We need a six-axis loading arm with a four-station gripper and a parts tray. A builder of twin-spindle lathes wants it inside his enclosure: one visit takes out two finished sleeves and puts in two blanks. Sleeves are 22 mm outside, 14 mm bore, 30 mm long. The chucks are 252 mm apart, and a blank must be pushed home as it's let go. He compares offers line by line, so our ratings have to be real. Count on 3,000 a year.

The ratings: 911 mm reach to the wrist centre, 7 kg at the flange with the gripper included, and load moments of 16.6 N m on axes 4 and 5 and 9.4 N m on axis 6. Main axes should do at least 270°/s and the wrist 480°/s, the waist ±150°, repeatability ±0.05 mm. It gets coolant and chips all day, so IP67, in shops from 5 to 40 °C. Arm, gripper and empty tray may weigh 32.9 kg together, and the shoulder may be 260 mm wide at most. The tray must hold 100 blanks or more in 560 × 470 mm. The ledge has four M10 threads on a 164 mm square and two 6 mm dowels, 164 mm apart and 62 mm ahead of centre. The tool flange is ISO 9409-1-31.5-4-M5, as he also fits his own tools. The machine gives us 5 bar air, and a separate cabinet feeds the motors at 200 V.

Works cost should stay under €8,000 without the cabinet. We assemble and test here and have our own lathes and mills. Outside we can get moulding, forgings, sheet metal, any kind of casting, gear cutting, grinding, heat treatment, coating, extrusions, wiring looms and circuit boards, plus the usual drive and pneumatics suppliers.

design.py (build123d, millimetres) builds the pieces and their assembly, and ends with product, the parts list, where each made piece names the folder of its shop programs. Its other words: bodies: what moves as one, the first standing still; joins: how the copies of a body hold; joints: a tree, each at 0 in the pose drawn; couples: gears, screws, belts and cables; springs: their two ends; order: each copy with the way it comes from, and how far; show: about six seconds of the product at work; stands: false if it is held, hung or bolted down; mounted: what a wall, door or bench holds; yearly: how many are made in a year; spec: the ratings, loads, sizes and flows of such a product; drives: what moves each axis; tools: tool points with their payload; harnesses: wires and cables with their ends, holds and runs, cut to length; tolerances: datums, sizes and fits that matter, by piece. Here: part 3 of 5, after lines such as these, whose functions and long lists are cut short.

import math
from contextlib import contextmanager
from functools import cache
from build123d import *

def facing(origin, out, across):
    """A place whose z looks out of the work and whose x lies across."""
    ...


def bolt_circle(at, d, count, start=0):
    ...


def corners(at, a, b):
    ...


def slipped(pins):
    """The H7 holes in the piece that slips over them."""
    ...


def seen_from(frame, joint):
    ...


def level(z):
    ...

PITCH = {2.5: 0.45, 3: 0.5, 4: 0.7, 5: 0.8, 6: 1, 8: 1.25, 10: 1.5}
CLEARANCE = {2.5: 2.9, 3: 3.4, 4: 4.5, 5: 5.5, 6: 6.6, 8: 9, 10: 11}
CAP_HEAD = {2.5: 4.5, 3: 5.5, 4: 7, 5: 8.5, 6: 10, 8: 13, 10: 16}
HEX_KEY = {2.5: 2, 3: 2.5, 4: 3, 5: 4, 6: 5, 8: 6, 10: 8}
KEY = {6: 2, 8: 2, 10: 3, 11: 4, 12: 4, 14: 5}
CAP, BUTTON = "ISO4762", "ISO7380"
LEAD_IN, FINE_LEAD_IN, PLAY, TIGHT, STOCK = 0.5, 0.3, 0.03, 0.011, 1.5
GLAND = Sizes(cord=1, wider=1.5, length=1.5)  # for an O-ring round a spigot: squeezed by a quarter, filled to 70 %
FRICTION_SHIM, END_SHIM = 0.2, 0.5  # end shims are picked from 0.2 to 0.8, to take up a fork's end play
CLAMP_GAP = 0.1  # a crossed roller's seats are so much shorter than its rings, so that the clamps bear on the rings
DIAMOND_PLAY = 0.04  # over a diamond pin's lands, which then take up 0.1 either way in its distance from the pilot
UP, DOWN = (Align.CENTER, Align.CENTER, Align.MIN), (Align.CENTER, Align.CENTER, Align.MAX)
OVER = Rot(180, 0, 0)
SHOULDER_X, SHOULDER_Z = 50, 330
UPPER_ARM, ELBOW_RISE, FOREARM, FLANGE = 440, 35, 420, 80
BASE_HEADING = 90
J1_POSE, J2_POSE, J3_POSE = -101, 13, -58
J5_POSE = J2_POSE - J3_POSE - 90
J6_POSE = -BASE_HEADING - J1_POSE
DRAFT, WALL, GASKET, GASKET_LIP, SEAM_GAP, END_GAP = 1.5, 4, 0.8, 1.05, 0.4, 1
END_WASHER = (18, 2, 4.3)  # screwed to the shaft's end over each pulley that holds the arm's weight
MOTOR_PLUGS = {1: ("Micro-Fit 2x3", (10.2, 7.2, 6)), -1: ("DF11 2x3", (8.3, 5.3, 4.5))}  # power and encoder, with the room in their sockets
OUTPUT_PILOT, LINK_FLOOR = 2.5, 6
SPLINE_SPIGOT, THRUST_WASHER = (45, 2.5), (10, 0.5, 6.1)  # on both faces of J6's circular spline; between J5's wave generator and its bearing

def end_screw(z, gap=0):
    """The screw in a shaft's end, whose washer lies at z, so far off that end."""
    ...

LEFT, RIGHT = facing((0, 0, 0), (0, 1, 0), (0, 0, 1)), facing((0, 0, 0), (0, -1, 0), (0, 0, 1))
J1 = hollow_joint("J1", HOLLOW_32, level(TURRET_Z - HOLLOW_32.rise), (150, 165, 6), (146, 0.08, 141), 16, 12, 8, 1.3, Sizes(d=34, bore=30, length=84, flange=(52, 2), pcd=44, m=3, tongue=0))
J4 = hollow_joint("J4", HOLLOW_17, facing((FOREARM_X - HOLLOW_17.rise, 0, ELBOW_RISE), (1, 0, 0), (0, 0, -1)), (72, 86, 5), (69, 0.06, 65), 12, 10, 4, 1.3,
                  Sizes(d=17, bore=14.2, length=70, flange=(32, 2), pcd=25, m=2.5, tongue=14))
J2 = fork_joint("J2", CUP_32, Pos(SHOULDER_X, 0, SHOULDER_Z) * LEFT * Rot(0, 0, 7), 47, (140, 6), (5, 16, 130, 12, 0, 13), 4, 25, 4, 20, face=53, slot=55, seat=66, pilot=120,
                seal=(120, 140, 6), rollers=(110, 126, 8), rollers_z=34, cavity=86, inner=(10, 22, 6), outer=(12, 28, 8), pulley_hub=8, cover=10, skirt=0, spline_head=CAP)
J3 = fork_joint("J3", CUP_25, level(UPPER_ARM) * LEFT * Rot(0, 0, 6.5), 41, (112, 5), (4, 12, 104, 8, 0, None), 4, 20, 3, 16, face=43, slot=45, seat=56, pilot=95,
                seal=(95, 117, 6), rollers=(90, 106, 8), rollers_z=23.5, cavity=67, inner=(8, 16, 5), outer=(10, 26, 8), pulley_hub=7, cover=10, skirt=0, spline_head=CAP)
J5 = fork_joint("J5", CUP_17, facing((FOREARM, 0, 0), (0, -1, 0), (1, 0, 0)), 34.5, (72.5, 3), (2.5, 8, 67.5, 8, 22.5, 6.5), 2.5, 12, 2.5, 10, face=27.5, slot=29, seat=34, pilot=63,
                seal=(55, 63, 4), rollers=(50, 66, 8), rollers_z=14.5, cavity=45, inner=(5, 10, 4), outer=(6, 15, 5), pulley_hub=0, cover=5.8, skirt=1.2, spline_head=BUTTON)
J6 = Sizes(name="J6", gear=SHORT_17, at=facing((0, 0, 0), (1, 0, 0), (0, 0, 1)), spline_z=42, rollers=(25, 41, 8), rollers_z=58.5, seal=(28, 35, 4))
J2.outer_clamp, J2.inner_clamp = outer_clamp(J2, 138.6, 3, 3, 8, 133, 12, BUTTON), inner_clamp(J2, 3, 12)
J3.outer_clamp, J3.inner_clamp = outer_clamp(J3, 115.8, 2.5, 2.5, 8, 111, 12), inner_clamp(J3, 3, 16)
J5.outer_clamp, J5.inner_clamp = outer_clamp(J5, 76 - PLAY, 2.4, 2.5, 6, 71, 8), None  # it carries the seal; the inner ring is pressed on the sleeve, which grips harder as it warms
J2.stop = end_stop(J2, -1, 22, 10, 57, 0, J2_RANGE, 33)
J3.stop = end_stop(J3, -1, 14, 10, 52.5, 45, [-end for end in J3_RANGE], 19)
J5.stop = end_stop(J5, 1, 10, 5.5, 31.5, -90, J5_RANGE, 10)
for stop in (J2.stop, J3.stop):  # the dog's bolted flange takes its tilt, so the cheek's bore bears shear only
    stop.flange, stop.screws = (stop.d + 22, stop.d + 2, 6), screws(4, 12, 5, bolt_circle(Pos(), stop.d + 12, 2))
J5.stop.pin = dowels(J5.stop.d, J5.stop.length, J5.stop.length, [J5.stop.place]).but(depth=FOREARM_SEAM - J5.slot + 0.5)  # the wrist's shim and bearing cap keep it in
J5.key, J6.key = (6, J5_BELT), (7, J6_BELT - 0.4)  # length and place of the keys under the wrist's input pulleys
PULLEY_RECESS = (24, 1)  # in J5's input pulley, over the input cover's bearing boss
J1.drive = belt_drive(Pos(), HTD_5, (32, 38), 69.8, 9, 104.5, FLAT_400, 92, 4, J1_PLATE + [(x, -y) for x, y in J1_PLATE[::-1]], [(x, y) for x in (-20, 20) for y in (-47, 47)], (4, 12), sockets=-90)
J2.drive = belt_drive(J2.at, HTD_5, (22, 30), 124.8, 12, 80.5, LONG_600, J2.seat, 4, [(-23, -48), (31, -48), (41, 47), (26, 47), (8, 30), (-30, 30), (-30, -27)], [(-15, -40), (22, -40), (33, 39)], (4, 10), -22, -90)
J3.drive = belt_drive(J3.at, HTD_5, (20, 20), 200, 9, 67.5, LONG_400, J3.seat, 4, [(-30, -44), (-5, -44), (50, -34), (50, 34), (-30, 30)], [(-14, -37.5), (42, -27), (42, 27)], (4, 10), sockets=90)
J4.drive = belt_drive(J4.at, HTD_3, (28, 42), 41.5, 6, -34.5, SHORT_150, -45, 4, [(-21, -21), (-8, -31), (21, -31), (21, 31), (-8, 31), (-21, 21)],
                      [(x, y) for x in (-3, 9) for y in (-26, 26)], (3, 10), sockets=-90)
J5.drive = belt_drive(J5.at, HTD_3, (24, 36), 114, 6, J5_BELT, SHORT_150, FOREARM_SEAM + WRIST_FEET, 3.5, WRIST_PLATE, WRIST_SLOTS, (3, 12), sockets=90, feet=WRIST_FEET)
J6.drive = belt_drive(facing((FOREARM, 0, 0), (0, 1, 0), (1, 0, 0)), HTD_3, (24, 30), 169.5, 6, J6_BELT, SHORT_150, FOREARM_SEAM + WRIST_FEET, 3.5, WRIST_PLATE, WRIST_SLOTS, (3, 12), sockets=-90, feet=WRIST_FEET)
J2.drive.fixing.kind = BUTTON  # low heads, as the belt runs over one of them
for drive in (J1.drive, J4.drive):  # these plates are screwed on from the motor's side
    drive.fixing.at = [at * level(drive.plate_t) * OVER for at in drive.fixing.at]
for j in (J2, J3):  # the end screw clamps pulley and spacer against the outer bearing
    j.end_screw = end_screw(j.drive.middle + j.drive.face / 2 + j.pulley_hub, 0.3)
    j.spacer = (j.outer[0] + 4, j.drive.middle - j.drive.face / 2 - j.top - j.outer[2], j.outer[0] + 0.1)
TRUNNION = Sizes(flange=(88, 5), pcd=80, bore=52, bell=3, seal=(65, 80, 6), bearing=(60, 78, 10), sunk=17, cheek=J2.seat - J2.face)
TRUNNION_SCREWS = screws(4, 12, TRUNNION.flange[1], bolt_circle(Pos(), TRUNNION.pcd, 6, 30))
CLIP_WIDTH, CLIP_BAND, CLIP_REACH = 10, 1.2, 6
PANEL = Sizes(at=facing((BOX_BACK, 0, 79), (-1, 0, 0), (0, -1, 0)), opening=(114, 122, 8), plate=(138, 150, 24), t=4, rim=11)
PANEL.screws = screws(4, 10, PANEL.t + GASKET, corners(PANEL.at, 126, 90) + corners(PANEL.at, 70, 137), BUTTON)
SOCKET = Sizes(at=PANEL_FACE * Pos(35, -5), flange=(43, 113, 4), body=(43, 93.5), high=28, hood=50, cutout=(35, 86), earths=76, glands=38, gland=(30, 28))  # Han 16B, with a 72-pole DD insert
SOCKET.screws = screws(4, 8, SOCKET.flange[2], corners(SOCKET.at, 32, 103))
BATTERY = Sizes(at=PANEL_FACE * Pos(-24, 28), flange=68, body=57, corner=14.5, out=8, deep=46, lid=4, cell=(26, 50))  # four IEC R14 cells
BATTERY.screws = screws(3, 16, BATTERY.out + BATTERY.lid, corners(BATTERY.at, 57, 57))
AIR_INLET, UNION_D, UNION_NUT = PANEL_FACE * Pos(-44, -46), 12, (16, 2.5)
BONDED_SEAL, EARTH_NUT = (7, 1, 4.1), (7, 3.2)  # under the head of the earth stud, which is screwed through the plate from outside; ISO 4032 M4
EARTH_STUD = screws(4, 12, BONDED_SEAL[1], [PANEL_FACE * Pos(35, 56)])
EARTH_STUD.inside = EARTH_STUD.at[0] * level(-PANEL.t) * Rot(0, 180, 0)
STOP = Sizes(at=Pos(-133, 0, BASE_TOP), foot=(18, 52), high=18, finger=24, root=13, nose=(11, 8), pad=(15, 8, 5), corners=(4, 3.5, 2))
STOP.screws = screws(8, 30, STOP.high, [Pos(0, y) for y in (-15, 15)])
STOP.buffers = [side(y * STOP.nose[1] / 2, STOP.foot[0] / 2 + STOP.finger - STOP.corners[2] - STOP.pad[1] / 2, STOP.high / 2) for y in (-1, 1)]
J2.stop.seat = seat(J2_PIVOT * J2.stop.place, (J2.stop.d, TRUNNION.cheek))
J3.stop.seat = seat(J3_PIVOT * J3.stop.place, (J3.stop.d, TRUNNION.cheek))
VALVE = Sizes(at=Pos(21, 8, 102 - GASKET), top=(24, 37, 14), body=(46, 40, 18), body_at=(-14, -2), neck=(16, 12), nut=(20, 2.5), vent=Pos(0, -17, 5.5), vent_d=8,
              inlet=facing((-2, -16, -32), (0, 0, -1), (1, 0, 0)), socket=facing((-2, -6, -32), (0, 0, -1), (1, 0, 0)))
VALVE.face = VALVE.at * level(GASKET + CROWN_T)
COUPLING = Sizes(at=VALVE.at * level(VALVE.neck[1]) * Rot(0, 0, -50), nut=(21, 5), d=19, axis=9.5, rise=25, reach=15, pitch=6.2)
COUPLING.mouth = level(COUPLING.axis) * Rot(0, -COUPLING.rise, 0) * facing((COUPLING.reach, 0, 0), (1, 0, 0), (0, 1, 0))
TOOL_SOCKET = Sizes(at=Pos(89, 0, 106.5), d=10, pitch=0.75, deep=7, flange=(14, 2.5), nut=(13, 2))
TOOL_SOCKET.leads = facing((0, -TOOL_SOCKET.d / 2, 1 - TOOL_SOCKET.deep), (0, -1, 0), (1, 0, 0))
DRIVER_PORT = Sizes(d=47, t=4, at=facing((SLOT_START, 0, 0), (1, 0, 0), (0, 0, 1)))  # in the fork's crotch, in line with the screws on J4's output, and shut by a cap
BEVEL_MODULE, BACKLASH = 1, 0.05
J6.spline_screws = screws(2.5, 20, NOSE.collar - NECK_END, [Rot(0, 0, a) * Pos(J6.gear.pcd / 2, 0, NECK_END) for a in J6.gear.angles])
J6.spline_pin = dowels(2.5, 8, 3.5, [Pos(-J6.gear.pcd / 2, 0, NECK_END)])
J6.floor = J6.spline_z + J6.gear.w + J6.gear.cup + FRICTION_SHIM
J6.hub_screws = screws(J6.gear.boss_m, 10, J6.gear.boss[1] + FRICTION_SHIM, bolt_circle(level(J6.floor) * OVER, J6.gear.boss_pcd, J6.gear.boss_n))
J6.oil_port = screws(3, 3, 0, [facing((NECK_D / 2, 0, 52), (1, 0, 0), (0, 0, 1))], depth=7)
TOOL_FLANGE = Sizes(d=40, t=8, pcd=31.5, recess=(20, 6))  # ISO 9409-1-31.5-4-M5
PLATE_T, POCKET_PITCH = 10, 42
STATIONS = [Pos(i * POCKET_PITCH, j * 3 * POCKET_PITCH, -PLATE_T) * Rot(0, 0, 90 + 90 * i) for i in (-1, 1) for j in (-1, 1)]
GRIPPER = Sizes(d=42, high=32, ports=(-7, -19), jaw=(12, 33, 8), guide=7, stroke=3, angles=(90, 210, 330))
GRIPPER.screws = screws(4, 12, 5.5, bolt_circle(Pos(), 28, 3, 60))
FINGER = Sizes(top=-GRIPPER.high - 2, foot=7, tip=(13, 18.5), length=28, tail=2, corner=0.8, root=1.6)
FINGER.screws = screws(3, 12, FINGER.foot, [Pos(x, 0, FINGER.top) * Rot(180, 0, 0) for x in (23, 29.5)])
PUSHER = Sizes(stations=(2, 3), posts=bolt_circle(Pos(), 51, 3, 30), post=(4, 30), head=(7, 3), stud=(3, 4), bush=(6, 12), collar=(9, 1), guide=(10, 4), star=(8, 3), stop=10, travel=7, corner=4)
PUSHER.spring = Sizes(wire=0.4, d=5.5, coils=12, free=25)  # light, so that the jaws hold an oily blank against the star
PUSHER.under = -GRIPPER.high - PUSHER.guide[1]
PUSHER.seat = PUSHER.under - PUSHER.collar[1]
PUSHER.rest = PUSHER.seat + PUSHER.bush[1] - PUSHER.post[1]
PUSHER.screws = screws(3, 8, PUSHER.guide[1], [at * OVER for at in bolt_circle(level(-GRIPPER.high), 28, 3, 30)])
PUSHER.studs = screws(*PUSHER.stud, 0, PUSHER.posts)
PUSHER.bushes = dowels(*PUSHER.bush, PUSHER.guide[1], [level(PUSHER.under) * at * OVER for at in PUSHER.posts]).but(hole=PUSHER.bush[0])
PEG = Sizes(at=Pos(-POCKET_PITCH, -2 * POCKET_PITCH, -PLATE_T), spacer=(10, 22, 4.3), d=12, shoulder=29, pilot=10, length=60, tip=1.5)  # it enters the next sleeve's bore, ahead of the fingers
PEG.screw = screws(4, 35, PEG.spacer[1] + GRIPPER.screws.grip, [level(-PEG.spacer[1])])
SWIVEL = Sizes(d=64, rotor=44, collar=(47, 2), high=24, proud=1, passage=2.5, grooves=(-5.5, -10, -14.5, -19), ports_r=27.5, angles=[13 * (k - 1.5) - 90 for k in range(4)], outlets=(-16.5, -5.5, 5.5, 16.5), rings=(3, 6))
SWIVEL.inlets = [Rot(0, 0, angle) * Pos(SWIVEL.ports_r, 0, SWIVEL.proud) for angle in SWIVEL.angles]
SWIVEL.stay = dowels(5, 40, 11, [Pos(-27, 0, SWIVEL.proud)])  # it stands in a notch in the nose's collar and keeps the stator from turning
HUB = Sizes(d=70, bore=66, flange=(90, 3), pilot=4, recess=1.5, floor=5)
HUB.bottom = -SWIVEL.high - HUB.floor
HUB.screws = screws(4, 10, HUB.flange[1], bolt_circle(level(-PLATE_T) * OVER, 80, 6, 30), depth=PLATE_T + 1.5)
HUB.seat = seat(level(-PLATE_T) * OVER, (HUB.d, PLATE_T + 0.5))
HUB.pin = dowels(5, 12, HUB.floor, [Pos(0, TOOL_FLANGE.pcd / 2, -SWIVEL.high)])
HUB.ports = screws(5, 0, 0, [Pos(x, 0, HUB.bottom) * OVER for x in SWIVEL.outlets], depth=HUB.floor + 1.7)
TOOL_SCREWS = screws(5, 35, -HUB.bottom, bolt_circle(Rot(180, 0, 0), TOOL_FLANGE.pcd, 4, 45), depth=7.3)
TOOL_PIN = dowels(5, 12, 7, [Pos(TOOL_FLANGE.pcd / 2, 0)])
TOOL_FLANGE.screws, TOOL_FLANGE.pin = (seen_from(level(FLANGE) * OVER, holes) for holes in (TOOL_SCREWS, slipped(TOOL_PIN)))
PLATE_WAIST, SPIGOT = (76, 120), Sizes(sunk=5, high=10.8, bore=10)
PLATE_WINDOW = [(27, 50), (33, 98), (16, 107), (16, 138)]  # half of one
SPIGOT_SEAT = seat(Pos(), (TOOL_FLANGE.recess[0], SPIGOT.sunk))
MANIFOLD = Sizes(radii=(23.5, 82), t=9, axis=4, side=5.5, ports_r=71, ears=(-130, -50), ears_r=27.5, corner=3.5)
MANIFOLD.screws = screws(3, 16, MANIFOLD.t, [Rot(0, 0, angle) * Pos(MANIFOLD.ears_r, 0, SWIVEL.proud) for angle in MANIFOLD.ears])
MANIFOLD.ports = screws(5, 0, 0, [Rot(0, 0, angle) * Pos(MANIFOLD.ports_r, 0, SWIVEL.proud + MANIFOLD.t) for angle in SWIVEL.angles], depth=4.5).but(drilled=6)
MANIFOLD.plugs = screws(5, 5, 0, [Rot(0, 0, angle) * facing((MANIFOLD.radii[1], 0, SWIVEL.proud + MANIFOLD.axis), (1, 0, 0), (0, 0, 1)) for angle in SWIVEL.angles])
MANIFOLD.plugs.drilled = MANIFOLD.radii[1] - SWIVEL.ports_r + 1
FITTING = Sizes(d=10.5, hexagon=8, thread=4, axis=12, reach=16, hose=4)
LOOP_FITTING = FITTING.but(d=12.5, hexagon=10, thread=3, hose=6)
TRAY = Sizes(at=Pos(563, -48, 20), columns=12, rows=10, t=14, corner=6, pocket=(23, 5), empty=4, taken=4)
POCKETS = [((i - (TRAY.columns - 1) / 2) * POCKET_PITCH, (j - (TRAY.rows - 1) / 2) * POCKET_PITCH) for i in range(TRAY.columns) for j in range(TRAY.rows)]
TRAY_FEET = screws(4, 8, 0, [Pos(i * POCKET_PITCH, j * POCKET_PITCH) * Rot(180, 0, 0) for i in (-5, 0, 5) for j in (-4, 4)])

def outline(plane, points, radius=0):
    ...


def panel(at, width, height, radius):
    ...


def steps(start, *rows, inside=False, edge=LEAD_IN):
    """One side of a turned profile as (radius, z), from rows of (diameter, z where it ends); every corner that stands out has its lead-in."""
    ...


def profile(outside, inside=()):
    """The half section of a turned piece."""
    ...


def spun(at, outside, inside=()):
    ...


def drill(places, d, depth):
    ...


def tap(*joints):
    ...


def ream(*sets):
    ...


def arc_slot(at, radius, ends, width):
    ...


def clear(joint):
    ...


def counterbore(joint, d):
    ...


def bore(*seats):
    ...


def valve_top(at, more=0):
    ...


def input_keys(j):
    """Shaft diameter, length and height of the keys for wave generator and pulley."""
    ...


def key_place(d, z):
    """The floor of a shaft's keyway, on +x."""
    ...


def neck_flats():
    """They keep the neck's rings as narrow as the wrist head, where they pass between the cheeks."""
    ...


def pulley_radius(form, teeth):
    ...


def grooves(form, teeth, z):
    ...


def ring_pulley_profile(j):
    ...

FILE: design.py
def make_ring_pulley(j):
    with BuildPart() as pulley:
        revolve(profile(*ring_pulley_profile(j)), Axis.Z)
        extrude(grooves(j.drive.form, j.drive.teeth[1], -j.gear.depth - 1 - j.pulley_flange), -j.gear.stub - j.pulley_web, mode=Mode.SUBTRACT)
        clear(j.pulley_screws)
    return pulley.part


# ---- Gripper and tray


def plate_outline():
    x, y = POCKET_PITCH + GRIPPER.d / 2, 3 * POCKET_PITCH + GRIPPER.d / 2
    right = [(PLATE_WAIST[0] / 2, PLATE_WAIST[1] / 2), (x, y - GRIPPER.d), (x, y)]
    right = [(a, -b) for a, b in right[::-1]] + right
    with BuildSketch() as plate:
        add(outline(Plane.XY, right + [(-a, b) for a, b in right[::-1]], GRIPPER.d / 2))
        Circle(HUB.flange[0] / 2)
        with PolarLocations(0, 2):
            add(outline(Plane.XY, PLATE_WINDOW + [(-a, b) for a, b in PLATE_WINDOW[::-1]], 6), mode=Mode.SUBTRACT)
    return plate.sketch


def make_gripper_plate():
    with BuildPart() as plate:
        extrude(plate_outline(), PLATE_T, dir=(0, 0, -1))
        bore(HUB.seat)
        tap(HUB.screws)
        for station in STATIONS:
            counterbore(seen_from(station, GRIPPER.screws), 8)
        counterbore(seen_from(PEG.at, PEG.screw), 8)
    return plate.part


def gripper_hub_profile():
    h, top = HUB, HUB.pilot - PLATE_T
    return (steps(h.bottom, (h.d, -PLATE_T - h.flange[1]), (h.flange[0], -PLATE_T), (h.d - 2 * PLAY, top)),
            steps(h.bottom, (0, -SWIVEL.high), (SWIVEL.collar[0] + PLAY, h.recess - SWIVEL.high), (h.bore, top), inside=True))


def make_gripper_hub():
    with BuildPart() as hub:
        revolve(profile(*gripper_hub_profile()), Axis.Z)
        clear(HUB.screws)
        clear(TOOL_SCREWS)
        tap(HUB.ports)
        ream(HUB.pin)
    return hub.part


def spigot_profile():
    top = SPIGOT.high - SPIGOT.sunk
    return steps(-SPIGOT.sunk, (TOOL_FLANGE.recess[0] - PLAY, top)), steps(-SPIGOT.sunk, (SPIGOT.bore, top), inside=True)


def make_tool_spigot():
    with BuildPart() as spigot:
        revolve(profile(*spigot_profile()), Axis.Z)
    return spigot.part


def manifold_outline():
    """A sector round the four passages, with an ear for each screw."""
    m, half = MANIFOLD, (SWIVEL.angles[-1] - SWIVEL.angles[0]) / 2
    apex = Pos(0, m.side / math.sin(math.radians(half)))
    with BuildSketch(Plane.XY.offset(SWIVEL.proud)) as sector:
        Polygon(apex.position, *[(apex * Rot(0, 0, angle) * Pos(2 * m.radii[1], 0)).position for angle in (SWIVEL.angles[0], SWIVEL.angles[-1])], align=None)
        Circle(m.radii[1], mode=Mode.INTERSECT)
        Circle(m.radii[0] + 1, mode=Mode.SUBTRACT)
        add(arc_slot(Pos(), m.ears_r, m.ears, 2 * (m.ears_r - m.radii[0])))
        fillet([v for v in vertices() if math.hypot(v.X, v.Y) > m.ears_r and abs(math.degrees(math.atan2(v.X, -v.Y))) < m.ears[1] + 89], m.corner)
    return sector.sketch

def make_manifold():
    passage = MANIFOLD.plugs.m - PITCH[MANIFOLD.plugs.m]
    with BuildPart() as manifold:
        extrude(manifold_outline(), MANIFOLD.t, dir=(0, 0, 1))
        tap(MANIFOLD.plugs)
        with Locations(*[at * level(-MANIFOLD.plugs.drilled) for at in MANIFOLD.plugs.at]):
            Cone(0, passage / 2, 0.3 * passage, align=DOWN, mode=Mode.SUBTRACT)  # the drill's point
        tap(MANIFOLD.ports)
        drill([at * OVER for at in SWIVEL.inlets], SWIVEL.passage, MANIFOLD.axis)
        clear(MANIFOLD.screws)
    return manifold.part


def finger_outline():
    f, end = FINGER, GRIPPER.jaw[1]
    root = (f.tip[1], f.top - f.foot)
    with BuildSketch(Plane.XZ) as section:
        Polygon((f.tip[0], f.top), (f.tip[0], f.top - f.length + 2), (f.tip[0] + 1, f.top - f.length), (f.tip[1] - 1.5, f.top - f.length), root,
                (end, f.top - f.foot), (end + f.tail, f.top - 3), (end + f.tail, f.top), align=None)
        fillet(vertices().sort_by_distance(root)[1:], f.corner)
        fillet(vertices().sort_by_distance(root)[0], f.root)
    return section.sketch


@cache
def make_finger():
    with BuildPart() as finger:
        extrude(finger_outline(), GRIPPER.jaw[2] / 2, both=True)
        clear(FINGER.screws)
    return finger.part


def star_outline(z, width):
    """Three arms, out to the pusher's posts."""
    reach = PUSHER.posts[0].position.length
    with BuildSketch(Plane.XY.offset(z)) as star:
        with Locations(*[at * Pos(-reach / 2, 0) for at in PUSHER.posts]):
            SlotCenterToCenter(reach, width)
        fillet(vertices().sort_by_distance((0, 0))[:3], PUSHER.corner)
    return star.sketch


@cache
def make_pusher_guide():
    p = PUSHER
    with BuildPart() as guide:
        extrude(star_outline(p.under, p.guide[0]), p.guide[1])
        with Locations(level(p.under)):
            Cylinder(p.stop / 2, p.under - p.rest - p.travel, align=DOWN)
        ream(p.bushes)
        clear(p.screws)
    return guide.part


@cache
def make_pusher_star():
    with BuildPart() as star:
        extrude(star_outline(0, PUSHER.star[0]), -PUSHER.star[1])
        tap(PUSHER.studs)
    return star.part


@cache
def make_pusher_spring(pushed=0):
    s = PUSHER.spring
    with BuildPart() as spring:
        Cylinder(s.d / 2, PUSHER.seat - PUSHER.rest - pushed, align=UP)
        Hole(s.d / 2 - s.wire)
    return spring.part


def peg_profile():
    p, top = PEG, -PEG.spacer[1]
    _, _, *shank = steps(top - p.length, (p.pilot, top - p.shoulder), (p.d, top))
    return [(p.pilot / 2 - p.tip, top - p.length), (p.pilot / 2, top - p.length + 2 * p.tip), *shank], ()


def make_peg():
    with BuildPart() as peg:
        revolve(profile(*peg_profile()), Axis.Z)
        tap(PEG.screw)
    return peg.part


def make_tray():
    with BuildPart() as tray:
        extrude(panel(Pos(), TRAY.columns * POCKET_PITCH, TRAY.rows * POCKET_PITCH, TRAY.corner), TRAY.t)
        drill([Pos(x, y, TRAY.t) for x, y in POCKETS], *TRAY.pocket)
        tap(TRAY_FEET)
    return tray.part


# ---- Bought units


def socket_mouth(motor, way):
    """The power (way 1) or encoder (way -1) socket on a motor's rear cap."""
    return facing((0.3 * motor.frame, way * 6.5, 8 - sum(motor.lengths)), (1, 0, 0), (0, 1, 0))


def motor_section(motor, z, less=0):
    with BuildSketch(Plane.XY.offset(z)) as sketch:
        Rectangle(motor.frame - less, motor.frame - less)
        Circle(motor.corner / 2 - 2 * less, mode=Mode.INTERSECT)
    return sketch.sketch


@cache
def make_motor_stator(motor):
    with BuildPart() as stator:
        extrude(motor_section(motor, 0), -motor.lengths[0])
        Cylinder(motor.pilot / 2, 2.5, align=UP)
        drill([level(-8)], 0.5 * motor.frame + 1, motor.lengths[0] - 14)
        Hole(motor.shaft / 2 + 0.03)
        drill(bolt_circle(Pos(), motor.pcd, 4, 45), motor.m, 8)
    return stator.part


@cache
def make_motor_rotor(motor):
    d = motor.shaft
    with BuildPart() as rotor:
        revolve(profile(steps(-sum(motor.lengths[:2]) - 4, (d, 6.3 - motor.lengths[0]), (0.5 * motor.frame, -8.3), (d, motor.reach))), Axis.Z)
        add(key_place(d, motor.reach - 1 - motor.key / 2) * make_key(KEY[d], motor.key))
        if motor.tapped:
            tap(end_screw(motor.reach))
    return rotor.part


@cache
def make_motor_brake(motor):
    with BuildPart() as brake:
        extrude(motor_section(motor, -motor.lengths[0], 1), -motor.lengths[1])
        drill([level(-motor.lengths[0])], motor.shaft + 1, motor.lengths[1])
    return brake.part


@cache
def make_motor_encoder(motor):
    top = level(-sum(motor.lengths[:2]))
    with BuildPart() as encoder:
        with Locations(top):
            Cylinder(0.45 * motor.frame, motor.lengths[2], align=DOWN)
        chamfer(encoder.edges().sort_by(Axis.Z)[0], 1.5)
        split(bisect_by=Plane(socket_mouth(motor, 1)), keep=Keep.BOTTOM)
        drill([top], motor.shaft + 1, 5)
        for which, (_, room) in MOTOR_PLUGS.items():
            with Locations(socket_mouth(motor, which)):
                Box(*room, align=DOWN, mode=Mode.SUBTRACT)
    return encoder.part


def make_unit_housing(j):
    g = j.gear
    with BuildPart() as housing:
        top = g.rise - OUTPUT_PILOT - 1
        revolve(profile(steps(-g.depth, (g.body, 0), g.flange, (g.body, top)), steps(-g.depth, (g.shaft + 0.1, 2), (g.output + 0.1, top), inside=True)), Axis.Z)
        clear(j.flange_screws)
        drill(slipped(j.flange_pin).at, j.flange_pin.d, g.flange[1])
    return housing.part


def make_unit_output(j):
    with BuildPart() as output:
        revolve(profile(steps(2.1, (j.gear.output, j.gear.rise)), steps(2.1, (j.gear.shaft + 0.9, j.gear.rise), inside=True)), Axis.Z)
        drill(j.output_screws.at, j.gear.m, j.output_screws.depth)
        ream(j.output_pin)
    return output.part


def make_unit_input(j):
    g, end = j.gear, -j.gear.depth - j.gear.stub
    with BuildPart() as shaft:
        revolve(profile(steps(end, (g.input, -g.depth - 0.4), (g.shaft, g.rise - 1)), steps(end, (g.bore, g.rise - 1), inside=True)), Axis.Z)
        drill(j.pulley_screws.at, j.pulley_screws.m, j.pulley_screws.depth)
    return shaft.part


def make_circular_spline(j):
    g, (spigot, high) = j.gear, SPLINE_SPIGOT
    outside = steps(-high, (spigot, 0), (g.d, g.w), (spigot, g.w + high), edge=0.2) if j is J6 else steps(0, (g.d, g.w), edge=0.3)
    with BuildPart() as ring:  # its fine teeth are drawn as a smooth face
        revolve(profile(outside, [(g.teeth_d / 2, outside[0][1]), (g.teeth_d / 2, outside[-1][1])]), Axis.Z)
        drill([Rot(0, 0, a) * Pos(g.pcd / 2, 0, g.w) for a in g.angles], CLEARANCE[j.spline_screws.m], g.w)
        if j is J6:
            neck_flats()
            drill([at * level(g.w - j.spline_z) for at in j.spline_pin.at], j.spline_pin.d, g.w)
    return ring.part


def make_friction_shim(g):
    with BuildPart() as shim:
        add(make_washer(g.boss[0], FRICTION_SHIM, g.bore + 0.2))
        drill(bolt_circle(level(FRICTION_SHIM), g.boss_pcd, g.boss_n), CLEARANCE[g.boss_m], FRICTION_SHIM)
    return shim.part


def make_flexspline(g):
    r, t, b, floor = g.teeth_d / 2 - 0.15, 0.5, g.boss[0] / 2, g.proud - g.cup
    with BuildPart() as cup:
        outside = [(b, -g.cup), (b, floor), (r - 2, floor), (r - 0.4, floor + 1.6), (r - 0.4, -0.5), (r, 0), (r, g.w - 0.4)]
        inside = [(g.bore / 2, -g.cup), (g.bore / 2, g.boss[1] - g.cup), (b, g.boss[1] - g.cup), (b, floor + t), (r - 2.2, floor + t), (r - 0.4 - t, floor + 1.8), (r - 0.4 - t, g.w - 0.4)]
        revolve(profile(outside, inside), Axis.Z)
        drill(bolt_circle(level(g.boss[1] - g.cup), g.boss_pcd, g.boss_n), CLEARANCE[g.boss_m], g.boss[1])
    return cup.part


def keyed_bore(d):
    Cylinder(d / 2, 80, mode=Mode.SUBTRACT)
    Box(d / 2 + 0.4 * KEY[d] + 0.2, KEY[d], 80, align=(Align.MIN, Align.CENTER, Align.CENTER), mode=Mode.SUBTRACT)


def make_wave_generator(g):
    r, race = g.teeth_d / 2 - 1.15, 0.035 * g.teeth_d
    with BuildPart() as cam:  # the oval, a few tenths, is drawn round, with the thin bearing's gap as a groove
        top = g.w - 0.5
        revolve(profile([(r, 0), (r, top), (r - race, top), (r - race, top - 2), (r - 3 * race, top - 2), (r - 3 * race, top), *[(g.shaft / 2 + 1, z) for z in (top, g.w) if g.lip]]), Axis.Z)
        if g.coupling:  # hub and cross slide are drawn as one
            Cylinder(g.shaft, g.coupling, align=DOWN)
        keyed_bore(g.shaft)
    return cam.part


@cache
def make_ring(size, outer):
    """A bearing's ring; the rolling elements are drawn as one band on the inner ring"""
    d, big, w = size
    mid, gap = (d + big) / 4, (big - d) / 10
    with BuildPart() as ring:
        if outer:
            race = [(mid + gap, 0), (mid + gap, 0.3 * w), (mid + 1.5 * gap, w / 2), (mid + gap, 0.7 * w), (mid + gap, w)]
            revolve(profile(steps(0, (big, w), edge=0.2), race), Axis.Z)
        else:
            band = [(mid - gap, 0), (mid - gap, 0.3 * w), (mid + gap - 0.03, 0.3 * w), (mid + 1.5 * gap - 0.03, w / 2), (mid + gap - 0.03, 0.7 * w), (mid - gap, 0.7 * w), (mid - gap, w)]
            revolve(profile(band, steps(0, (d, w), inside=True, edge=0.2)), Axis.Z)
    return ring.part


@cache
def make_lip_seal(size):
    r, big, w = size[0] / 2, size[1] / 2, size[2]
    with BuildPart() as seal:
        revolve(outline(Plane.XZ, [(big, 0), (big, w), (r + 1, w), (r - 0.25, 0.3 * w), (r + 0.6, 0.1 * w), (r + 1.4, 0.3 * w), (r + 2, w - 1), (big - 1.2, w - 1), (big - 1.2, 0)]), Axis.Z)
    return seal.part


def set_screw_place(d, z=0):
    """The top of an M3 x 3 set screw that bears on a shaft opposite its key."""
    return facing((-d / 2 - 3, 0, z), (-1, 0, 0), (0, 0, 1))


@cache
def make_pulley(form, teeth, d, face, flanges=(), hub=0, recess=None):
    r = pulley_radius(form, teeth)
    with BuildPart() as pulley:
        Cylinder(r, face)
        extrude(grooves(form, teeth, -face / 2), face, mode=Mode.SUBTRACT)
        if flanges:
            with Locations(*[level(way * (face + form.flange) / 2) for way in flanges]):
                Cylinder(r + 1.7, form.flange)
        if hub:
            Cylinder(d, face / 2 + hub, align=UP)
        else:
            drill([set_screw_place(2 * r)], 3, r + 3)
        if recess:
            drill([level(-face / 2) * OVER], *recess)
        keyed_bore(d)
    return pulley.part


def make_motor_pulley(j):
    """The pulleys of J1 and J4 have one flange each, on the motor's side, so that the motor slides into the belt."""
    return make_pulley(j.drive.form, j.drive.teeth[0], j.drive.motor.shaft, j.drive.face, (-1,) if j in (J1, J4) else (-1, 1))


def make_input_pulley(j):
    return make_pulley(j.drive.form, j.drive.teeth[1], j.outer[0], j.drive.face, hub=j.pulley_hub, recess=PULLEY_RECESS if j is J5 else None)


def belt_path(drive):
    """Pitch radii, the slope of the runs, and their length."""
    r1, r2 = (n * drive.form.pitch / (2 * math.pi) for n in drive.teeth)
    slope = math.asin((r1 - r2) / drive.span)
    return r1, r2, slope, drive.span * math.cos(slope)


def belt_teeth(drive):
    return round(2 * drive.span / drive.form.pitch + sum(drive.teeth) / 2)


def pulley_turns(drive):
    """How far motor and input stand turned, so that their grooves take the belt's teeth."""
    r1, r2, slope, run = belt_path(drive)
    return 90 - math.degrees(slope), 90 - math.degrees(slope - run % drive.form.pitch / r2)


def make_belt(drive):
    form, span = drive.form, drive.span
    r1, r2, a, run = belt_path(drive)
    wrap = r2 * (math.pi - 2 * a)

    def point(s, h):  # s along the loop from the motor pulley's top, h outside the pitch line
        if 0 <= s < run:
            return (r1 + h) * math.sin(a) + s * math.cos(a), (r1 + h) * math.cos(a) - s * math.sin(a)
        if run <= s < run + wrap:
            return span + (r2 + h) * math.sin(a + (s - run) / r2), (r2 + h) * math.cos(a + (s - run) / r2)
        if run + wrap <= s < 2 * run + wrap:
            x, y = point(min(2 * run + wrap - s, run), h)
            return x, -y
        turn = a + s / r1 if s < 0 else math.pi - a + (s - 2 * run - wrap) / r1
        return (r1 + h) * math.sin(turn), (r1 + h) * math.cos(turn)

    tip, root, high = form.tooth
    land = 0.03 - form.rise
    teeth = [point(k * form.pitch + s, h) for k in range(belt_teeth(drive)) for s, h in ((-root, land), (-tip, land - high), (tip, land - high), (root, land))]
    (x1, y1), (x2, y2) = point(0, form.back), point(run, form.back)
    with BuildPart() as belt:
        with BuildLine() as back:
            Line((x1, y1), (x2, y2))
            ThreePointArc((x2, y2), (span + r2 + form.back, 0), (x2, -y2))
            Line((x2, -y2), (x1, -y1))
            ThreePointArc((x1, -y1), (-r1 - form.back, 0), (x1, y1))
        extrude(Face(back.wire(), [Wire.make_polygon(teeth)]), drive.width, dir=(0, 0, 1))
    return belt.part


def make_bevel_gear(g):
    """Its flanks follow the involute on the back cone, in three facets"""
    m, cone, pressure = BEVEL_MODULE, math.atan2(g.teeth, g.mate), math.radians(20)
    radius, height = m * g.teeth / 2, m * g.mate / 2
    spur = radius / math.cos(cone)

    def heel(rise):
        return radius + rise * math.cos(cone), height - rise * math.sin(cone)

    def half_tooth(rise):
        roll = math.acos(min(spur * math.cos(pressure) / (spur + rise), 1))
        return ((math.pi * m - BACKLASH) / (4 * spur) + math.tan(pressure) - pressure - math.tan(roll) + roll) / math.cos(cone)

    flank = [(heel(rise)[0] / heel(rise)[1], half_tooth(rise)) for rise in (-1.25 * m, -0.4 * m, 0.3 * m, m)]
    rays = [(slope, 2 * math.pi * k / g.teeth + sign * half) for k in range(g.teeth) for sign in (-1, 1) for slope, half in flank[::-sign]]
    root, tip = heel(-1.5 * m), heel((g.d / 2 - radius) / math.cos(cone))
    with BuildPart() as gear:
        loft([Face(Wire.make_polygon([(z * r * math.cos(a), z * r * math.sin(a), z) for r, a in rays])) for z in (g.toe, root[1] + 1)], ruled=True)
        revolve(profile([(tip[0], 0), tip, root]), Axis.Z, mode=Mode.INTERSECT)
        with Locations(level(root[1])):
            Cylinder(g.hub / 2, g.back - root[1], align=UP)
        keyed_bore(g.bore)
        drill([set_screw_place(g.hub, g.screw)], 3, g.hub / 2 + 3)
    return gear.part


@cache
def make_o_ring(bore):
    with BuildPart() as ring:
        Torus((bore + GLAND.cord) / 2, GLAND.cord / 2)
    return ring.part


@cache
def make_key(width, length):
    with BuildPart() as key:
        with BuildSketch():
            SlotOverall(length, width)
        extrude(amount=width)
    return key.part


def hexagon(z, flats):
    with BuildSketch(Plane.XY.offset(z)) as sketch:
        RegularPolygon(flats / 2, 6, major_radius=False)
    return sketch.sketch


@cache
def make_screw(kind, m, length):
    shank = [(0.38 * m, -length), (m / 2, 0.12 * m - length), (m / 2, 0)]
    head = {CAP: [(CAP_HEAD[m] / 2, 0), (CAP_HEAD[m] / 2, 0.9 * m), (CAP_HEAD[m] / 2 - 0.1 * m, m)],
            BUTTON: [(0.95 * m, 0), (0.95 * m, 0.1 * m), (0.75 * m, 0.35 * m), (0.42 * m, 0.55 * m)], "ISO4026": []}[kind]
    with BuildPart() as screw:
        revolve(profile(shank + head), Axis.Z)
        extrude(hexagon((shank + head)[-1][1], {CAP: HEX_KEY[m], BUTTON: m / 2 + 0.5, "ISO4026": m / 2}[kind]), -0.45 * m, mode=Mode.SUBTRACT)
    return screw.part


def make_circlip(outside, t, inside, gap):
    with BuildPart() as ring:  # drawn without its lugs
        Cylinder(outside / 2, t, align=DOWN)
        Hole(inside / 2)
        Box(outside, gap, 2 * t, align=(Align.MIN, Align.CENTER, Align.CENTER), mode=Mode.SUBTRACT)
    return ring.part


@cache
def make_washer(outside, t, inside):
    with BuildPart() as washer:
        Cylinder(outside / 2, t, align=UP)
        Hole(inside / 2)
    return washer.part


def make_port_cap():
    with BuildPart() as cap:
        revolve(profile(steps(-DRIVER_PORT.t, (DRIVER_PORT.d, 0), edge=0.3)), Axis.Z)
        drill([level(-1.2)], DRIVER_PORT.d - 3, DRIVER_PORT.t)
    return cap.part


@cache
def make_stop_pad():
    with BuildPart() as pad:
        extrude(panel(Pos(), *STOP.pad[:2], 1), STOP.pad[2])
    return pad.part


def make_silencer():
    with BuildPart() as silencer:  # its porous disc is drawn as an open bore
        extrude(hexagon(0, 7), 4)
        Cylinder(2.5, FITTING.thread, align=DOWN)
        Hole(1.4)
    return silencer.part


@cache
def make_round(d, length, hole=0):
    with BuildPart() as body:
        revolve(profile(steps(0, (d, length)), steps(0, (hole, length), inside=True)), Axis.Z)
    return body.part


@cache
def make_diamond_pin(p):
    """What stands out is relieved along x, toward the pilot beside it, so that it only clocks the piece."""
    r, land = p.d / 2, p.d / 10
    with BuildPart() as diamond:
        revolve(profile(steps(0, (p.d, p.sunk), (p.d - DIAMOND_PLAY, p.length))), Axis.Z)
        with BuildSketch(Plane.XY.offset(p.sunk)):
            with PolarLocations(0, 2):
                Polygon((land, r), (0.6 * r, 0), (land, -r), (p.d, -r), (p.d, r), align=None)
        extrude(amount=p.length, mode=Mode.SUBTRACT)
    return diamond.part


@cache
def make_stop_pin(p):
    with BuildPart() as stop:
        add(make_round(p.d, p.length))
        drill([level(p.length)], 0.6 * p.d, 0.6 * p.d)  # the thread that draws it out
    return stop.part


@cache
def make_cable_clip(d):
    eye = (CLIP_REACH + d / 2, CLIP_BAND + d / 2)
    with BuildPart() as band:
        with BuildSketch(Plane.YZ):
            with Locations((-5, 0)):
                Rectangle(eye[0] + 4, 2 * CLIP_BAND, align=(Align.MIN, Align.MIN))
            with Locations(eye):
                Circle(d / 2 + CLIP_BAND)
                Circle(d / 2, mode=Mode.SUBTRACT)
        extrude(amount=CLIP_WIDTH / 2, both=True)
        Hole(CLEARANCE[4] / 2)
    return band.part


@cache
def make_standoff(m, flats, high, stud):
    with BuildPart() as post:
        extrude(hexagon(0, flats), high)
        Cylinder(m / 2, stud, align=DOWN)
        drill([level(high)], m, min(high - 0.7, 2 * m))
    return post.part


def make_main_socket():
    s = SOCKET
    with BuildPart() as socket:
        extrude(panel(Pos(), *s.flange[:2], 4), s.flange[2])
        extrude(panel(Pos(), *s.body, 5), s.high)
        Box(s.cutout[0] - 2, s.cutout[1] - 2, PANEL.t + 1, align=DOWN)
        for way in (-1, 1):  # locking levers
            extrude(panel(facing((0, way * (s.body[1] / 2 + 3), s.high - 8), (1, 0, 0), (0, 1, 0)), 8, 16, 3.5), 12, both=True)
        clear(seen_from(s.at.inverse(), s.screws))
        extrude(panel(level(s.high), *s.cutout, 2), -12, mode=Mode.SUBTRACT)
    return socket.part


def make_main_plug():
    s = SOCKET
    with BuildPart() as hood:
        extrude(panel(level(s.high), *s.body, 5), s.hood)
        fillet(hood.edges().group_by(Axis.Z)[-1], 4)
        extrude(panel(level(s.high), *s.cutout, 2), -12)
        with Locations(*[facing((0, y, s.high + 9), (1, 0, 0), (0, 1, 0)) for y in (-22, 22)]):  # pins for the levers
            Cylinder(3.5, s.body[0] + 10)
        for y in (-s.glands / 2, s.glands / 2):
            top, (d, high) = s.high + s.hood, s.gland
            extrude(Pos(0, y) * hexagon(top, d), high * 0.6)
            add(spun(Pos(0, y, top), [(d / 2 - 1, high * 0.6), (d / 2 - 2, high * 0.85), (d / 2 - 5, high)]))
    return hood.part


def make_battery_case():
    b = BATTERY
    with BuildPart() as case:
        extrude(panel(Pos(), b.flange, b.flange, 8), b.out)
        extrude(panel(Pos(), b.body, b.body, b.corner), -b.deep)
        drill(corners(level(b.out), b.cell[0] + 1, b.cell[0] + 1), b.cell[0] + 0.4, b.cell[1])
        clear(seen_from(b.at.inverse(), b.screws))
    return case.part


def make_battery_lid():
    b = BATTERY
    with BuildPart() as lid:
        extrude(panel(level(b.out), b.flange, b.flange, 8), b.lid)
        fillet(lid.edges().group_by(Axis.Z)[-1], 1.5)
        clear(seen_from(b.at.inverse(), b.screws))
    return lid.part


def make_air_union():
    with BuildPart() as union:
        extrude(hexagon(0, 14), 4)
        Cylinder(FITTING.d / 2, 12, align=UP)
        Cylinder(UNION_D / 2, 14, align=DOWN)
        Hole(FITTING.hose / 2)
    return union.part


def make_panel_nut(d, flats, t):
    with BuildPart() as nut:
        extrude(hexagon(0, flats), -t)
        Hole(d / 2)
    return nut.part


def make_earth_nut():
    with BuildPart() as nut:
        extrude(hexagon(0, EARTH_NUT[0]), EARTH_NUT[1])
        Hole(EARTH_STUD.m / 2)
    return nut.part


def make_tool_socket():
    s = TOOL_SOCKET
    with BuildPart() as socket:
        revolve(profile(steps(-s.deep, (s.d, 0), s.flange)), Axis.Z)
        drill([level(s.flange[1])], 8, 2)
        drill(bolt_circle(level(s.flange[1]), 3.6, 7) + [level(s.flange[1])], 0.6, 6)
    return socket.part


def make_valve_block():
    v = VALVE
    with BuildPart() as valves:
        extrude(valve_top(Pos()), -v.top[2])
        with Locations(*[(v.body_at[0] + x, v.body_at[1], -v.top[2]) for x in (-v.body[0] / 4, v.body[0] / 4)]):
            Box(v.body[0] / 2, *v.body[1:], align=DOWN)
        Cylinder(v.neck[0] / 2, v.neck[1], align=UP)
        with Locations(v.vent):
            Cylinder(v.vent_d / 2, v.vent.position.Z, align=DOWN)
        drill(corners(v.at.inverse() * COUPLING.at, COUPLING.pitch, COUPLING.pitch), 3, 10)
        drill([v.vent], 5, 6)
        drill([v.inlet], FITTING.hose, 8)
        with Locations(v.socket):
            Box(12.2, 4.8, 4.5, align=DOWN, mode=Mode.SUBTRACT)
    return valves.part


def make_hose_coupling():
    c = COUPLING
    with BuildPart() as coupling:
        add(spun(Pos(), steps(-c.nut[1], (c.nut[0], 2), (c.d - 2, c.axis))))
        with Locations(c.mouth * level(-c.reach)):
            Cylinder(c.d / 2, c.reach, align=UP)
            Sphere(c.d / 2)
        drill([level(-c.nut[1]) * OVER], VALVE.neck[0], c.nut[1])
        drill(corners(OVER, c.pitch, c.pitch), 3, 3)
        drill(corners(c.mouth, c.pitch, c.pitch), LOOP_FITTING.hose, 8)
    return coupling.part


def fitting_mouths(kind):
    f = FITTING
    return {"straight": [level(f.reach)], "elbow": [facing((f.reach, 0, f.axis), (1, 0, 0), (0, 1, 0))],
            "tee": [facing((0, way * f.reach, f.axis), (0, way, 0), (1, 0, 0)) for way in (-1, 1)]}[kind]


@cache
def make_fitting(kind, f=FITTING):
    mouths = fitting_mouths(kind)
    with BuildPart() as fitting:
        Cylinder(2.5, f.thread, align=DOWN)
        extrude(hexagon(0, f.hexagon), 4)
        Cylinder(3.9, mouths[0].position.Z - 1, align=UP)
        for mouth in mouths:
            add(spun(mouth, steps(4 - f.reach if kind == "straight" else -f.reach - 5, (f.d, -2), (f.d - 2, 0))))
        drill(mouths, f.hose, 10)
        drill(mouths + [level(-f.thread) * Rot(180, 0, 0)], 2.5, f.reach + 0.5)
        drill([level(mouths[0].position.Z + 0.5)], 2.4, f.reach)
    return fitting.part


def face_gland(places, bore):
    drill(places, bore + 2 * GLAND.cord, GLAND.wider / 2)


def make_swivel_stator():
    s, bottom = SWIVEL, SWIVEL.collar[1] - SWIVEL.high + CLAMP_GAP
    with BuildPart() as stator:  # its bearings, and the seals between the grooves, aren't drawn
        revolve(profile(steps(bottom, (s.d, s.proud)), steps(bottom, (s.rotor + 2 * PLAY, -s.collar[1] - CLAMP_GAP), (s.collar[0] + 0.4, s.proud), inside=True, edge=0.2)), Axis.Z)
        for at, z in zip(s.inlets, s.grooves):
            drill([at], s.passage, s.proud - z + 1.5)
            drill([at * facing((1.5, 0, z - s.proud), (1, 0, 0), (0, 0, 1))], s.passage - 0.1, 10)
        face_gland(s.inlets, s.rings[0])
        drill(MANIFOLD.screws.at, MANIFOLD.screws.m, MANIFOLD.screws.depth)
        drill(s.stay.at, s.stay.hole, s.stay.sunk)
    return stator.part


def make_swivel_rotor():
    s = SWIVEL
    with BuildPart() as rotor:
        revolve(profile(steps(-s.high, (s.collar[0], s.collar[1] - s.high), (s.rotor, -s.collar[1]), (s.collar[0], 0), edge=0.3)), Axis.Z)
        for x, z in zip(s.outlets, s.grooves):
            add(level(z - s.passage / 2) * make_washer(s.d, s.passage, s.rotor - 2 * s.passage), mode=Mode.SUBTRACT)
            drill([Pos(x, 0, -s.high) * OVER], s.passage, s.high + z + 1.5)
            drill([facing((x, 0, z), (-x, 0, 0) if abs(x) > s.rotor / 4 else (x, s.rotor / 2, 0), (0, 0, 1))], s.passage - 0.1, s.rotor / 2)
        face_gland([Pos(x, 0, -s.high) * OVER for x in s.outlets], s.rings[1])
        bore(SPIGOT_SEAT)
        clear(TOOL_SCREWS)
        drill(TOOL_PIN.at, TOOL_PIN.hole, TOOL_PIN.sunk)
        with BuildSketch(Plane(HUB.pin.at[0])):
            SlotCenterToCenter(1, HUB.pin.d + PLAY, rotation=90)
        extrude(amount=slipped(HUB.pin).depth, mode=Mode.SUBTRACT)
    return rotor.part


@cache
def make_pusher_post():
    p = PUSHER
    with BuildPart() as post:
        revolve(profile(steps(-p.stud[1], (p.stud[0], 0), (p.post[0] - PLAY, p.post[1]), (p.head[0], p.post[1] + p.head[1]), edge=0.1)), Axis.Z)
        extrude(hexagon(p.post[1] + p.head[1], 2), -2, mode=Mode.SUBTRACT)
    return post.part


@cache
def make_pusher_bush():
    p = PUSHER
    with BuildPart() as bush:
        revolve(profile(steps(0, p.collar, (p.bush[0] + 2 * PLAY, p.bush[1]), edge=0.2), steps(0, (p.post[0] + 2 * PLAY, p.bush[1]), inside=True, edge=0.1)), Axis.Z)
    return bush.part


def gripper_ports():
    return [facing((GRIPPER.d / 2 - 1, 0, z), (1, 0, 0), (0, 1, 0)) for z in GRIPPER.ports]


def jaw_section(x, play=0):
    g = GRIPPER
    half = [(g.jaw[2] / 2 + play, FINGER.top), (g.jaw[2] / 2 + play, 3 - g.high - play), (g.jaw[2] / 2 + 2 + play, 3 - g.high - play), (g.jaw[2] / 2 + 2 + play, g.guide - g.high + play)]
    return outline(Plane.YZ.offset(x), half + [(-y, z) for y, z in half[::-1]])


@cache
def make_gripper_body():
    g = GRIPPER
    with BuildPart() as body:
        revolve(profile(steps(-g.high, (g.d, 0))), Axis.Z)
        split(bisect_by=Plane(gripper_ports()[0]), keep=Keep.BOTTOM)
        for angle in g.angles:
            turn = Rot(0, 0, angle)
            extrude(turn * jaw_section(g.jaw[0] - g.stroke, 0.03), g.d, dir=Plane(turn).x_dir, mode=Mode.SUBTRACT)
        drill(gripper_ports(), 5, 5.5)
        for joint in (g.screws, PUSHER.screws):
            drill(joint.at, joint.m, joint.depth)
    return body.part


@cache
def make_gripper_jaw():
    with BuildPart() as jaw:
        extrude(jaw_section(GRIPPER.jaw[0]), GRIPPER.jaw[1] - GRIPPER.jaw[0], dir=(1, 0, 0))
        drill(FINGER.screws.at, FINGER.screws.m, FINGER.screws.depth)
    return jaw.part


# ---- The links' frames as the arm stands
BASE = Rot(0, 0, BASE_HEADING)
TURRET = BASE * Rot(0, 0, J1_POSE)
ARM = TURRET * Pos(SHOULDER_X, 0, SHOULDER_Z) * Rot(0, J2_POSE, 0)
ELBOW = ARM * level(UPPER_ARM) * Rot(0, -J3_POSE, 0)
FORE = ELBOW * level(ELBOW_RISE)
WRIST = FORE * Pos(FOREARM, 0) * Rot(0, -J5_POSE, 0)
OUTPUT = WRIST * J6.at * Rot(0, 0, -J6_POSE)
STATOR = WRIST * Pos(FLANGE, 0) * Rot(0, -90, 0)
TOOL = STATOR * Rot(0, 0, J6_POSE)
REAR = BASE * PANEL.at
J2.fork, J3.fork, J5.fork = TURRET, ARM, FORE

# ---- Assembly, step by step: each copy gets its place, its body and its turn in the order.
# Screws go in with medium thread locker, which also seals the through holes in hatch and connector plate; earth screws go in dry, on toothed ring terminals.
# Flange sealant lies under sleeves, cable trunnions, input covers, J5's clamp ring and the wrist cap, and round the stop dogs;
# gears and seals are packed with grease, and J6's gear and bevel pair run in oil, behind O-rings and lip seals. These films aren't drawn
PLACES, BODIES, JOINS, ORDER = {}, {}, [], [[]]


def spot(at, *point):
    return [round(v, 3) for v in (at * Pos(*point)).position]


def way(at, *direction):
    return [round(v, 6) for v in (at * Pos(*(direction or (0, 0, 1)))).position - at.position]


def copy_of(piece, body, at):
    PLACES.setdefault(piece, []).append(at)
    BODIES.setdefault(body, []).append(f"{piece}-{len(PLACES[piece])}")
    return BODIES[body][-1]


def step(copies, source, travel):
    """travel: along the z of source, or several moves in its frame, from the place outward."""
    if isinstance(travel, list):
        ORDER[-1].append({"put": copies, "path": [way(source, *move) for move in travel]})
    else:
        ORDER[-1].append({"put": copies, **({"from": way(source), "travel": travel} if ORDER[-1] else {})})
    return copies

def put(piece, body, at, source=None, travel=60, press=None, bond=None):
    """One copy; it comes down the z of source, or of its own place."""
    name, = step([copy_of(piece, body, at)], source or at, travel)
    JOINS.extend([name, other, how] for other, how in ((press, "press"), (bond, "glue")) if other)
    return name


def put_all(piece, body, places, source=None, travel=25):
    return step([copy_of(piece, body, at) for at in places], source or places[0], travel)


def screw_name(kind, m, length):
    return f"{'Button' if kind == BUTTON else 'Cap'} screw M{m}x{length}"


def fasten(joint, body, frame, path=None):
    places = [frame * at * level(joint.grip) for at in joint.at]
    return put_all(screw_name(joint.kind, joint.m, joint.length), body, places, path and frame, path or joint.length + 5)


def pin(pins, body, frame, into, kind="Dowel pin"):
    for at in pins.at:
        put(f"{kind} {pins.d:g}x{pins.length:g}", body, frame * at * level(-pins.sunk), travel=pins.length + 5, press=into)


@contextmanager
def group(name, source, travel):
    """What is built aside and then goes in as one."""
    ORDER.append([])
    yield
    built = ORDER.pop()
    ORDER[-1].append({"group": name, "steps": built})
    step(["@" + name], source, travel)


def put_bearing(name, at, housing, outer_body, inner_body, source=None, join="press"):
    outer, inner = step([copy_of(name + " outer ring", outer_body, at), copy_of(name + " inner ring", inner_body, at)], source or at, 60)
    JOINS.extend([[outer, housing, join]] if join else [])
    return inner


def put_key(key, body, at):
    d, length, z = key
    return put(f"Key {KEY[d]}x{length}", body, at * key_place(d, z), travel=8)


def put_pulley(piece, d, body, at):
    pulley = put(piece, body, at, travel=30)
    put("Set screw M3x3", body, at * set_screw_place(d), travel=22)
    return pulley


def fit_end_screw(joint, body, at):
    put("End washer", body, at * joint.at[0] * level(joint.grip - END_WASHER[1]), travel=10)
    fasten(joint, body, at)


def fit_motor(j, plate, pulley, body, frame, source=None, travel=150):
    d, rotor = j.drive, j.name + " rotor"
    turned = frame * d.shaft * Rot(0, 0, pulley_turns(d)[0])
    with group(j.name + " motor", source or frame * d.shaft, travel):
        parts = [(" stator", body, frame * d.case), (" rotor", rotor, turned), (" brake", body, frame * d.case), (" encoder", body, frame * d.case)]
        j.stator, j.rotor, _, j.encoder = step([copy_of(d.motor.name + part, on, at) for part, on, at in parts], frame, 0)
        put(plate, body, frame * d.plate, travel=30)
        fasten(d.motor_screws, body, frame)
        j.motor_pulley = put_pulley(pulley, d.motor.shaft, rotor, frame * d.axis * Pos(-d.span, 0, d.middle) * Rot(0, 0, pulley_turns(d)[0]))
        if d.motor.tapped:
            fit_end_screw(end_screw(d.motor.reach), rotor, turned)
    j.mount, j.motor_body = frame, body
    fasten(d.fixing, body, frame)


def belt_place(drive):
    return drive.axis * Pos(-drive.span, 0, drive.middle - drive.width / 2)


def fit_belt(j):
    j.belt = copy_of(j.name + " belt", j.motor_body, j.mount * belt_place(j.drive))
    ORDER[-1].append({"put": [j.belt], "in_place": "wound"})  # an endless belt, bent over the pulleys while the motor is slid in


def fit_hollow_unit(j, housing, fixed, moving, frame, output):
    n, at, spins = j.name, frame * j.at, j.name + " input"
    turned = at * Rot(0, 0, pulley_turns(j.drive)[1])
    pin(j.flange_pin, fixed, at, housing, "Diamond pin")
    with group(n + " reducer", at, 90):
        _, j.output, j.wave = step([copy_of(n + " reducer housing", fixed, at), copy_of(n + " reducer output", moving, output), copy_of(n + " reducer input", spins, turned)], at, 0)
        j.pulley = put(n + " ring pulley", spins, turned, at * OVER, 20)
        fasten(j.pulley_screws, spins, turned)
    fasten(j.flange_screws, fixed, at)


def fit_on_output(j, housing, fixed, piece, moving, frame, output):
    """Screws and tube come straight down the axis: through the turret's hatch, or the port in the forearm's crotch."""
    path = [(0, 0, 160)]
    put("Lip seal {}x{}".format(*j.seal), fixed, output * level(j.gear.rise - END_GAP - j.seal[2]), press=housing)
    pin(j.output_pin, moving, output, j.output, "Diamond pin")
    with group(moving, output, 60):
        link = put(piece, moving, frame)
        put(j.name + " seal track", moving, output, output * OVER, 20, press=link)
    fasten(j.output_screws, moving, output, path)
    put(j.name + " cable tube", moving, output, travel=240)
    fasten(j.tube_screws, moving, output, path)


def fit_link_bearings(j, link, fixed, moving, frame, drive_side):
    """The crossed roller's outer ring goes line to line into its seat and is bolted down by a clamp ring; the inner clamp ring waits behind it."""
    at = frame * drive_side
    if j.inner_clamp:
        put(j.name + " inner clamp ring", fixed, j.fork * j.at)
    j.rollers_ring = put_bearing(j.name + " crossed roller", at * level(j.rollers_z), link, moving, fixed, join=None)
    ring = put(j.name + " clamp ring", moving, at)
    fasten(j.outer_clamp.screws, moving, at)
    put("Lip seal {}x{}".format(*j.seal), moving, at * level(j.face - j.seal[2]), press=ring if j is J5 else link)
    for angle, lie in zip(j.stop.ends, (Pos(), level(j.stop.proud) * OVER)):
        put(j.name + " stop buffer", moving, frame * j.stop.at * Rot(0, 0, angle) * level(-j.stop.depth) * lie, frame * j.stop.at, 15, bond=link)
    if j is not J5:
        put_bearing("Support bearing", frame * RIGHT * level(j.face - TRUNNION.sunk), link, moving, fixed)
        put("Lip seal 65x80", moving, frame * RIGHT * level(j.face - TRUNNION.seal[2]), press=link)


def fit_trunnion(j, fixed, at):
    put("Trunnion shim", fixed, at)
    put("Cable trunnion", fixed, at)
    fasten(TRUNNION_SCREWS, fixed, at)
    put(j.name + " stop dog", fixed, at * j.stop.place)
    fasten(j.stop.screws, fixed, at * j.stop.place)


def fit_cup_set(j, fork, fixed, moving, output):
    n, at, spins = j.name, j.fork * j.at, j.name + " input"
    turned, keys = at * Rot(0, 0, pulley_turns(j.drive)[1]), input_keys(j)
    pin(j.flange_pin, fixed, at, fork)
    put(n + " reducer sleeve", fixed, at, press=None if j.inner_clamp else j.rollers_ring)
    fasten(j.flange_screws, fixed, at)
    if j.inner_clamp:
        fasten(j.inner_clamp.screws, fixed, at)
    put(n + " circular spline", fixed, at * level(j.spline_z))
    put(n + " friction shim", moving, output * level(j.floor))
    j.output = put(n + " flexspline", moving, output * level(j.spline_z))
    hub = put(n + " clamp hub", moving, output)
    fasten(j.hub_screws, moving, output)
    with group(n + " input shaft", at, 60):  # both bearings are pressed on at the bench
        shaft = put(n + " input shaft", spins, turned)
        JOINS.append([shaft, put_bearing(n + " inner bearing", at * level(j.hub_top), hub, moving, spins, at * OVER, None), "press"])
        put_key(keys[0], spins, turned)
        j.wave = put(n + " wave generator", spins, turned * level(j.spline_z))
        if not j.gear.lip:
            put("Thrust washer", spins, turned * level(j.top - THRUST_WASHER[1]))
        with group(n + " input cover", at, 40):
            cover = put(n + " input cover", fixed, at)
            JOINS.append([shaft, put_bearing(n + " outer bearing", at * level(j.top), cover, fixed, spins, at * OVER), "press"])
    fasten(j.spline_screws, fixed, at)
    put("Set screw M3x3", fixed, at * j.grease_port.at[0] * level(j.grease_port.length - j.rim), travel=10, bond=cover)  # grease plug, in thread sealant
    if j.pulley_hub:
        put(n + " pulley spacer", spins, turned * level(j.top + j.outer[2]))
        put_key(keys[1], spins, turned)
        j.pulley = put(n + " input pulley", spins, turned * level(j.drive.middle))
        fit_end_screw(j.end_screw, spins, turned)
    else:
        put_key(keys[1], spins, turned)
        j.pulley = put_pulley(n + " input pulley", j.outer[0], spins, turned * level(j.drive.middle))


def fit_bevel_gear(piece, shim, g, body, at):
    """It backs onto its shaft's first bearing seat through a shim."""
    put(shim, body, at * level(g.back), at * OVER, 20)
    put_key(g.key, body, at)
    gear = put(piece, body, at, at * OVER, 20)
    put("Set screw M3x3", body, at * set_screw_place(g.bore, g.screw), travel=10)
    return gear


def put_o_ring(bore, mouth, source=None):
    """In the gland that opens at mouth."""
    put(f"O-ring {bore:g}x{GLAND.cord}", "wrist", mouth * level(-GLAND.length / 2), source, 10)


def fit_clip(clip, body, frame, travel=15):
    clip.copy, clip.frame = put(f"Cable clip {clip.d}", body, frame * clip.at, travel=travel), frame
    return fasten(clip.screw, body, frame)[0]


def fit_earth(earth, link, body, frame):
    earth.link, earth.frame, (earth.copy,) = link, frame, fasten(earth.screw, body, frame)


def fit_cover(name, c, body, frame, travel=60):
    put(name + " gasket", body, frame * c.at, travel=travel)
    put(name, body, frame, frame * c.at, travel)
    for joint in (c.screws, c.sunk):
        if joint.at:
            fasten(joint, body, frame)


def fit_lid(name, lid, body, frame):
    put(name + " gasket", body, frame * lid.at, travel=20)
    put(name, body, frame * lid.at, travel=20)
    fasten(lid.screws, body, frame)
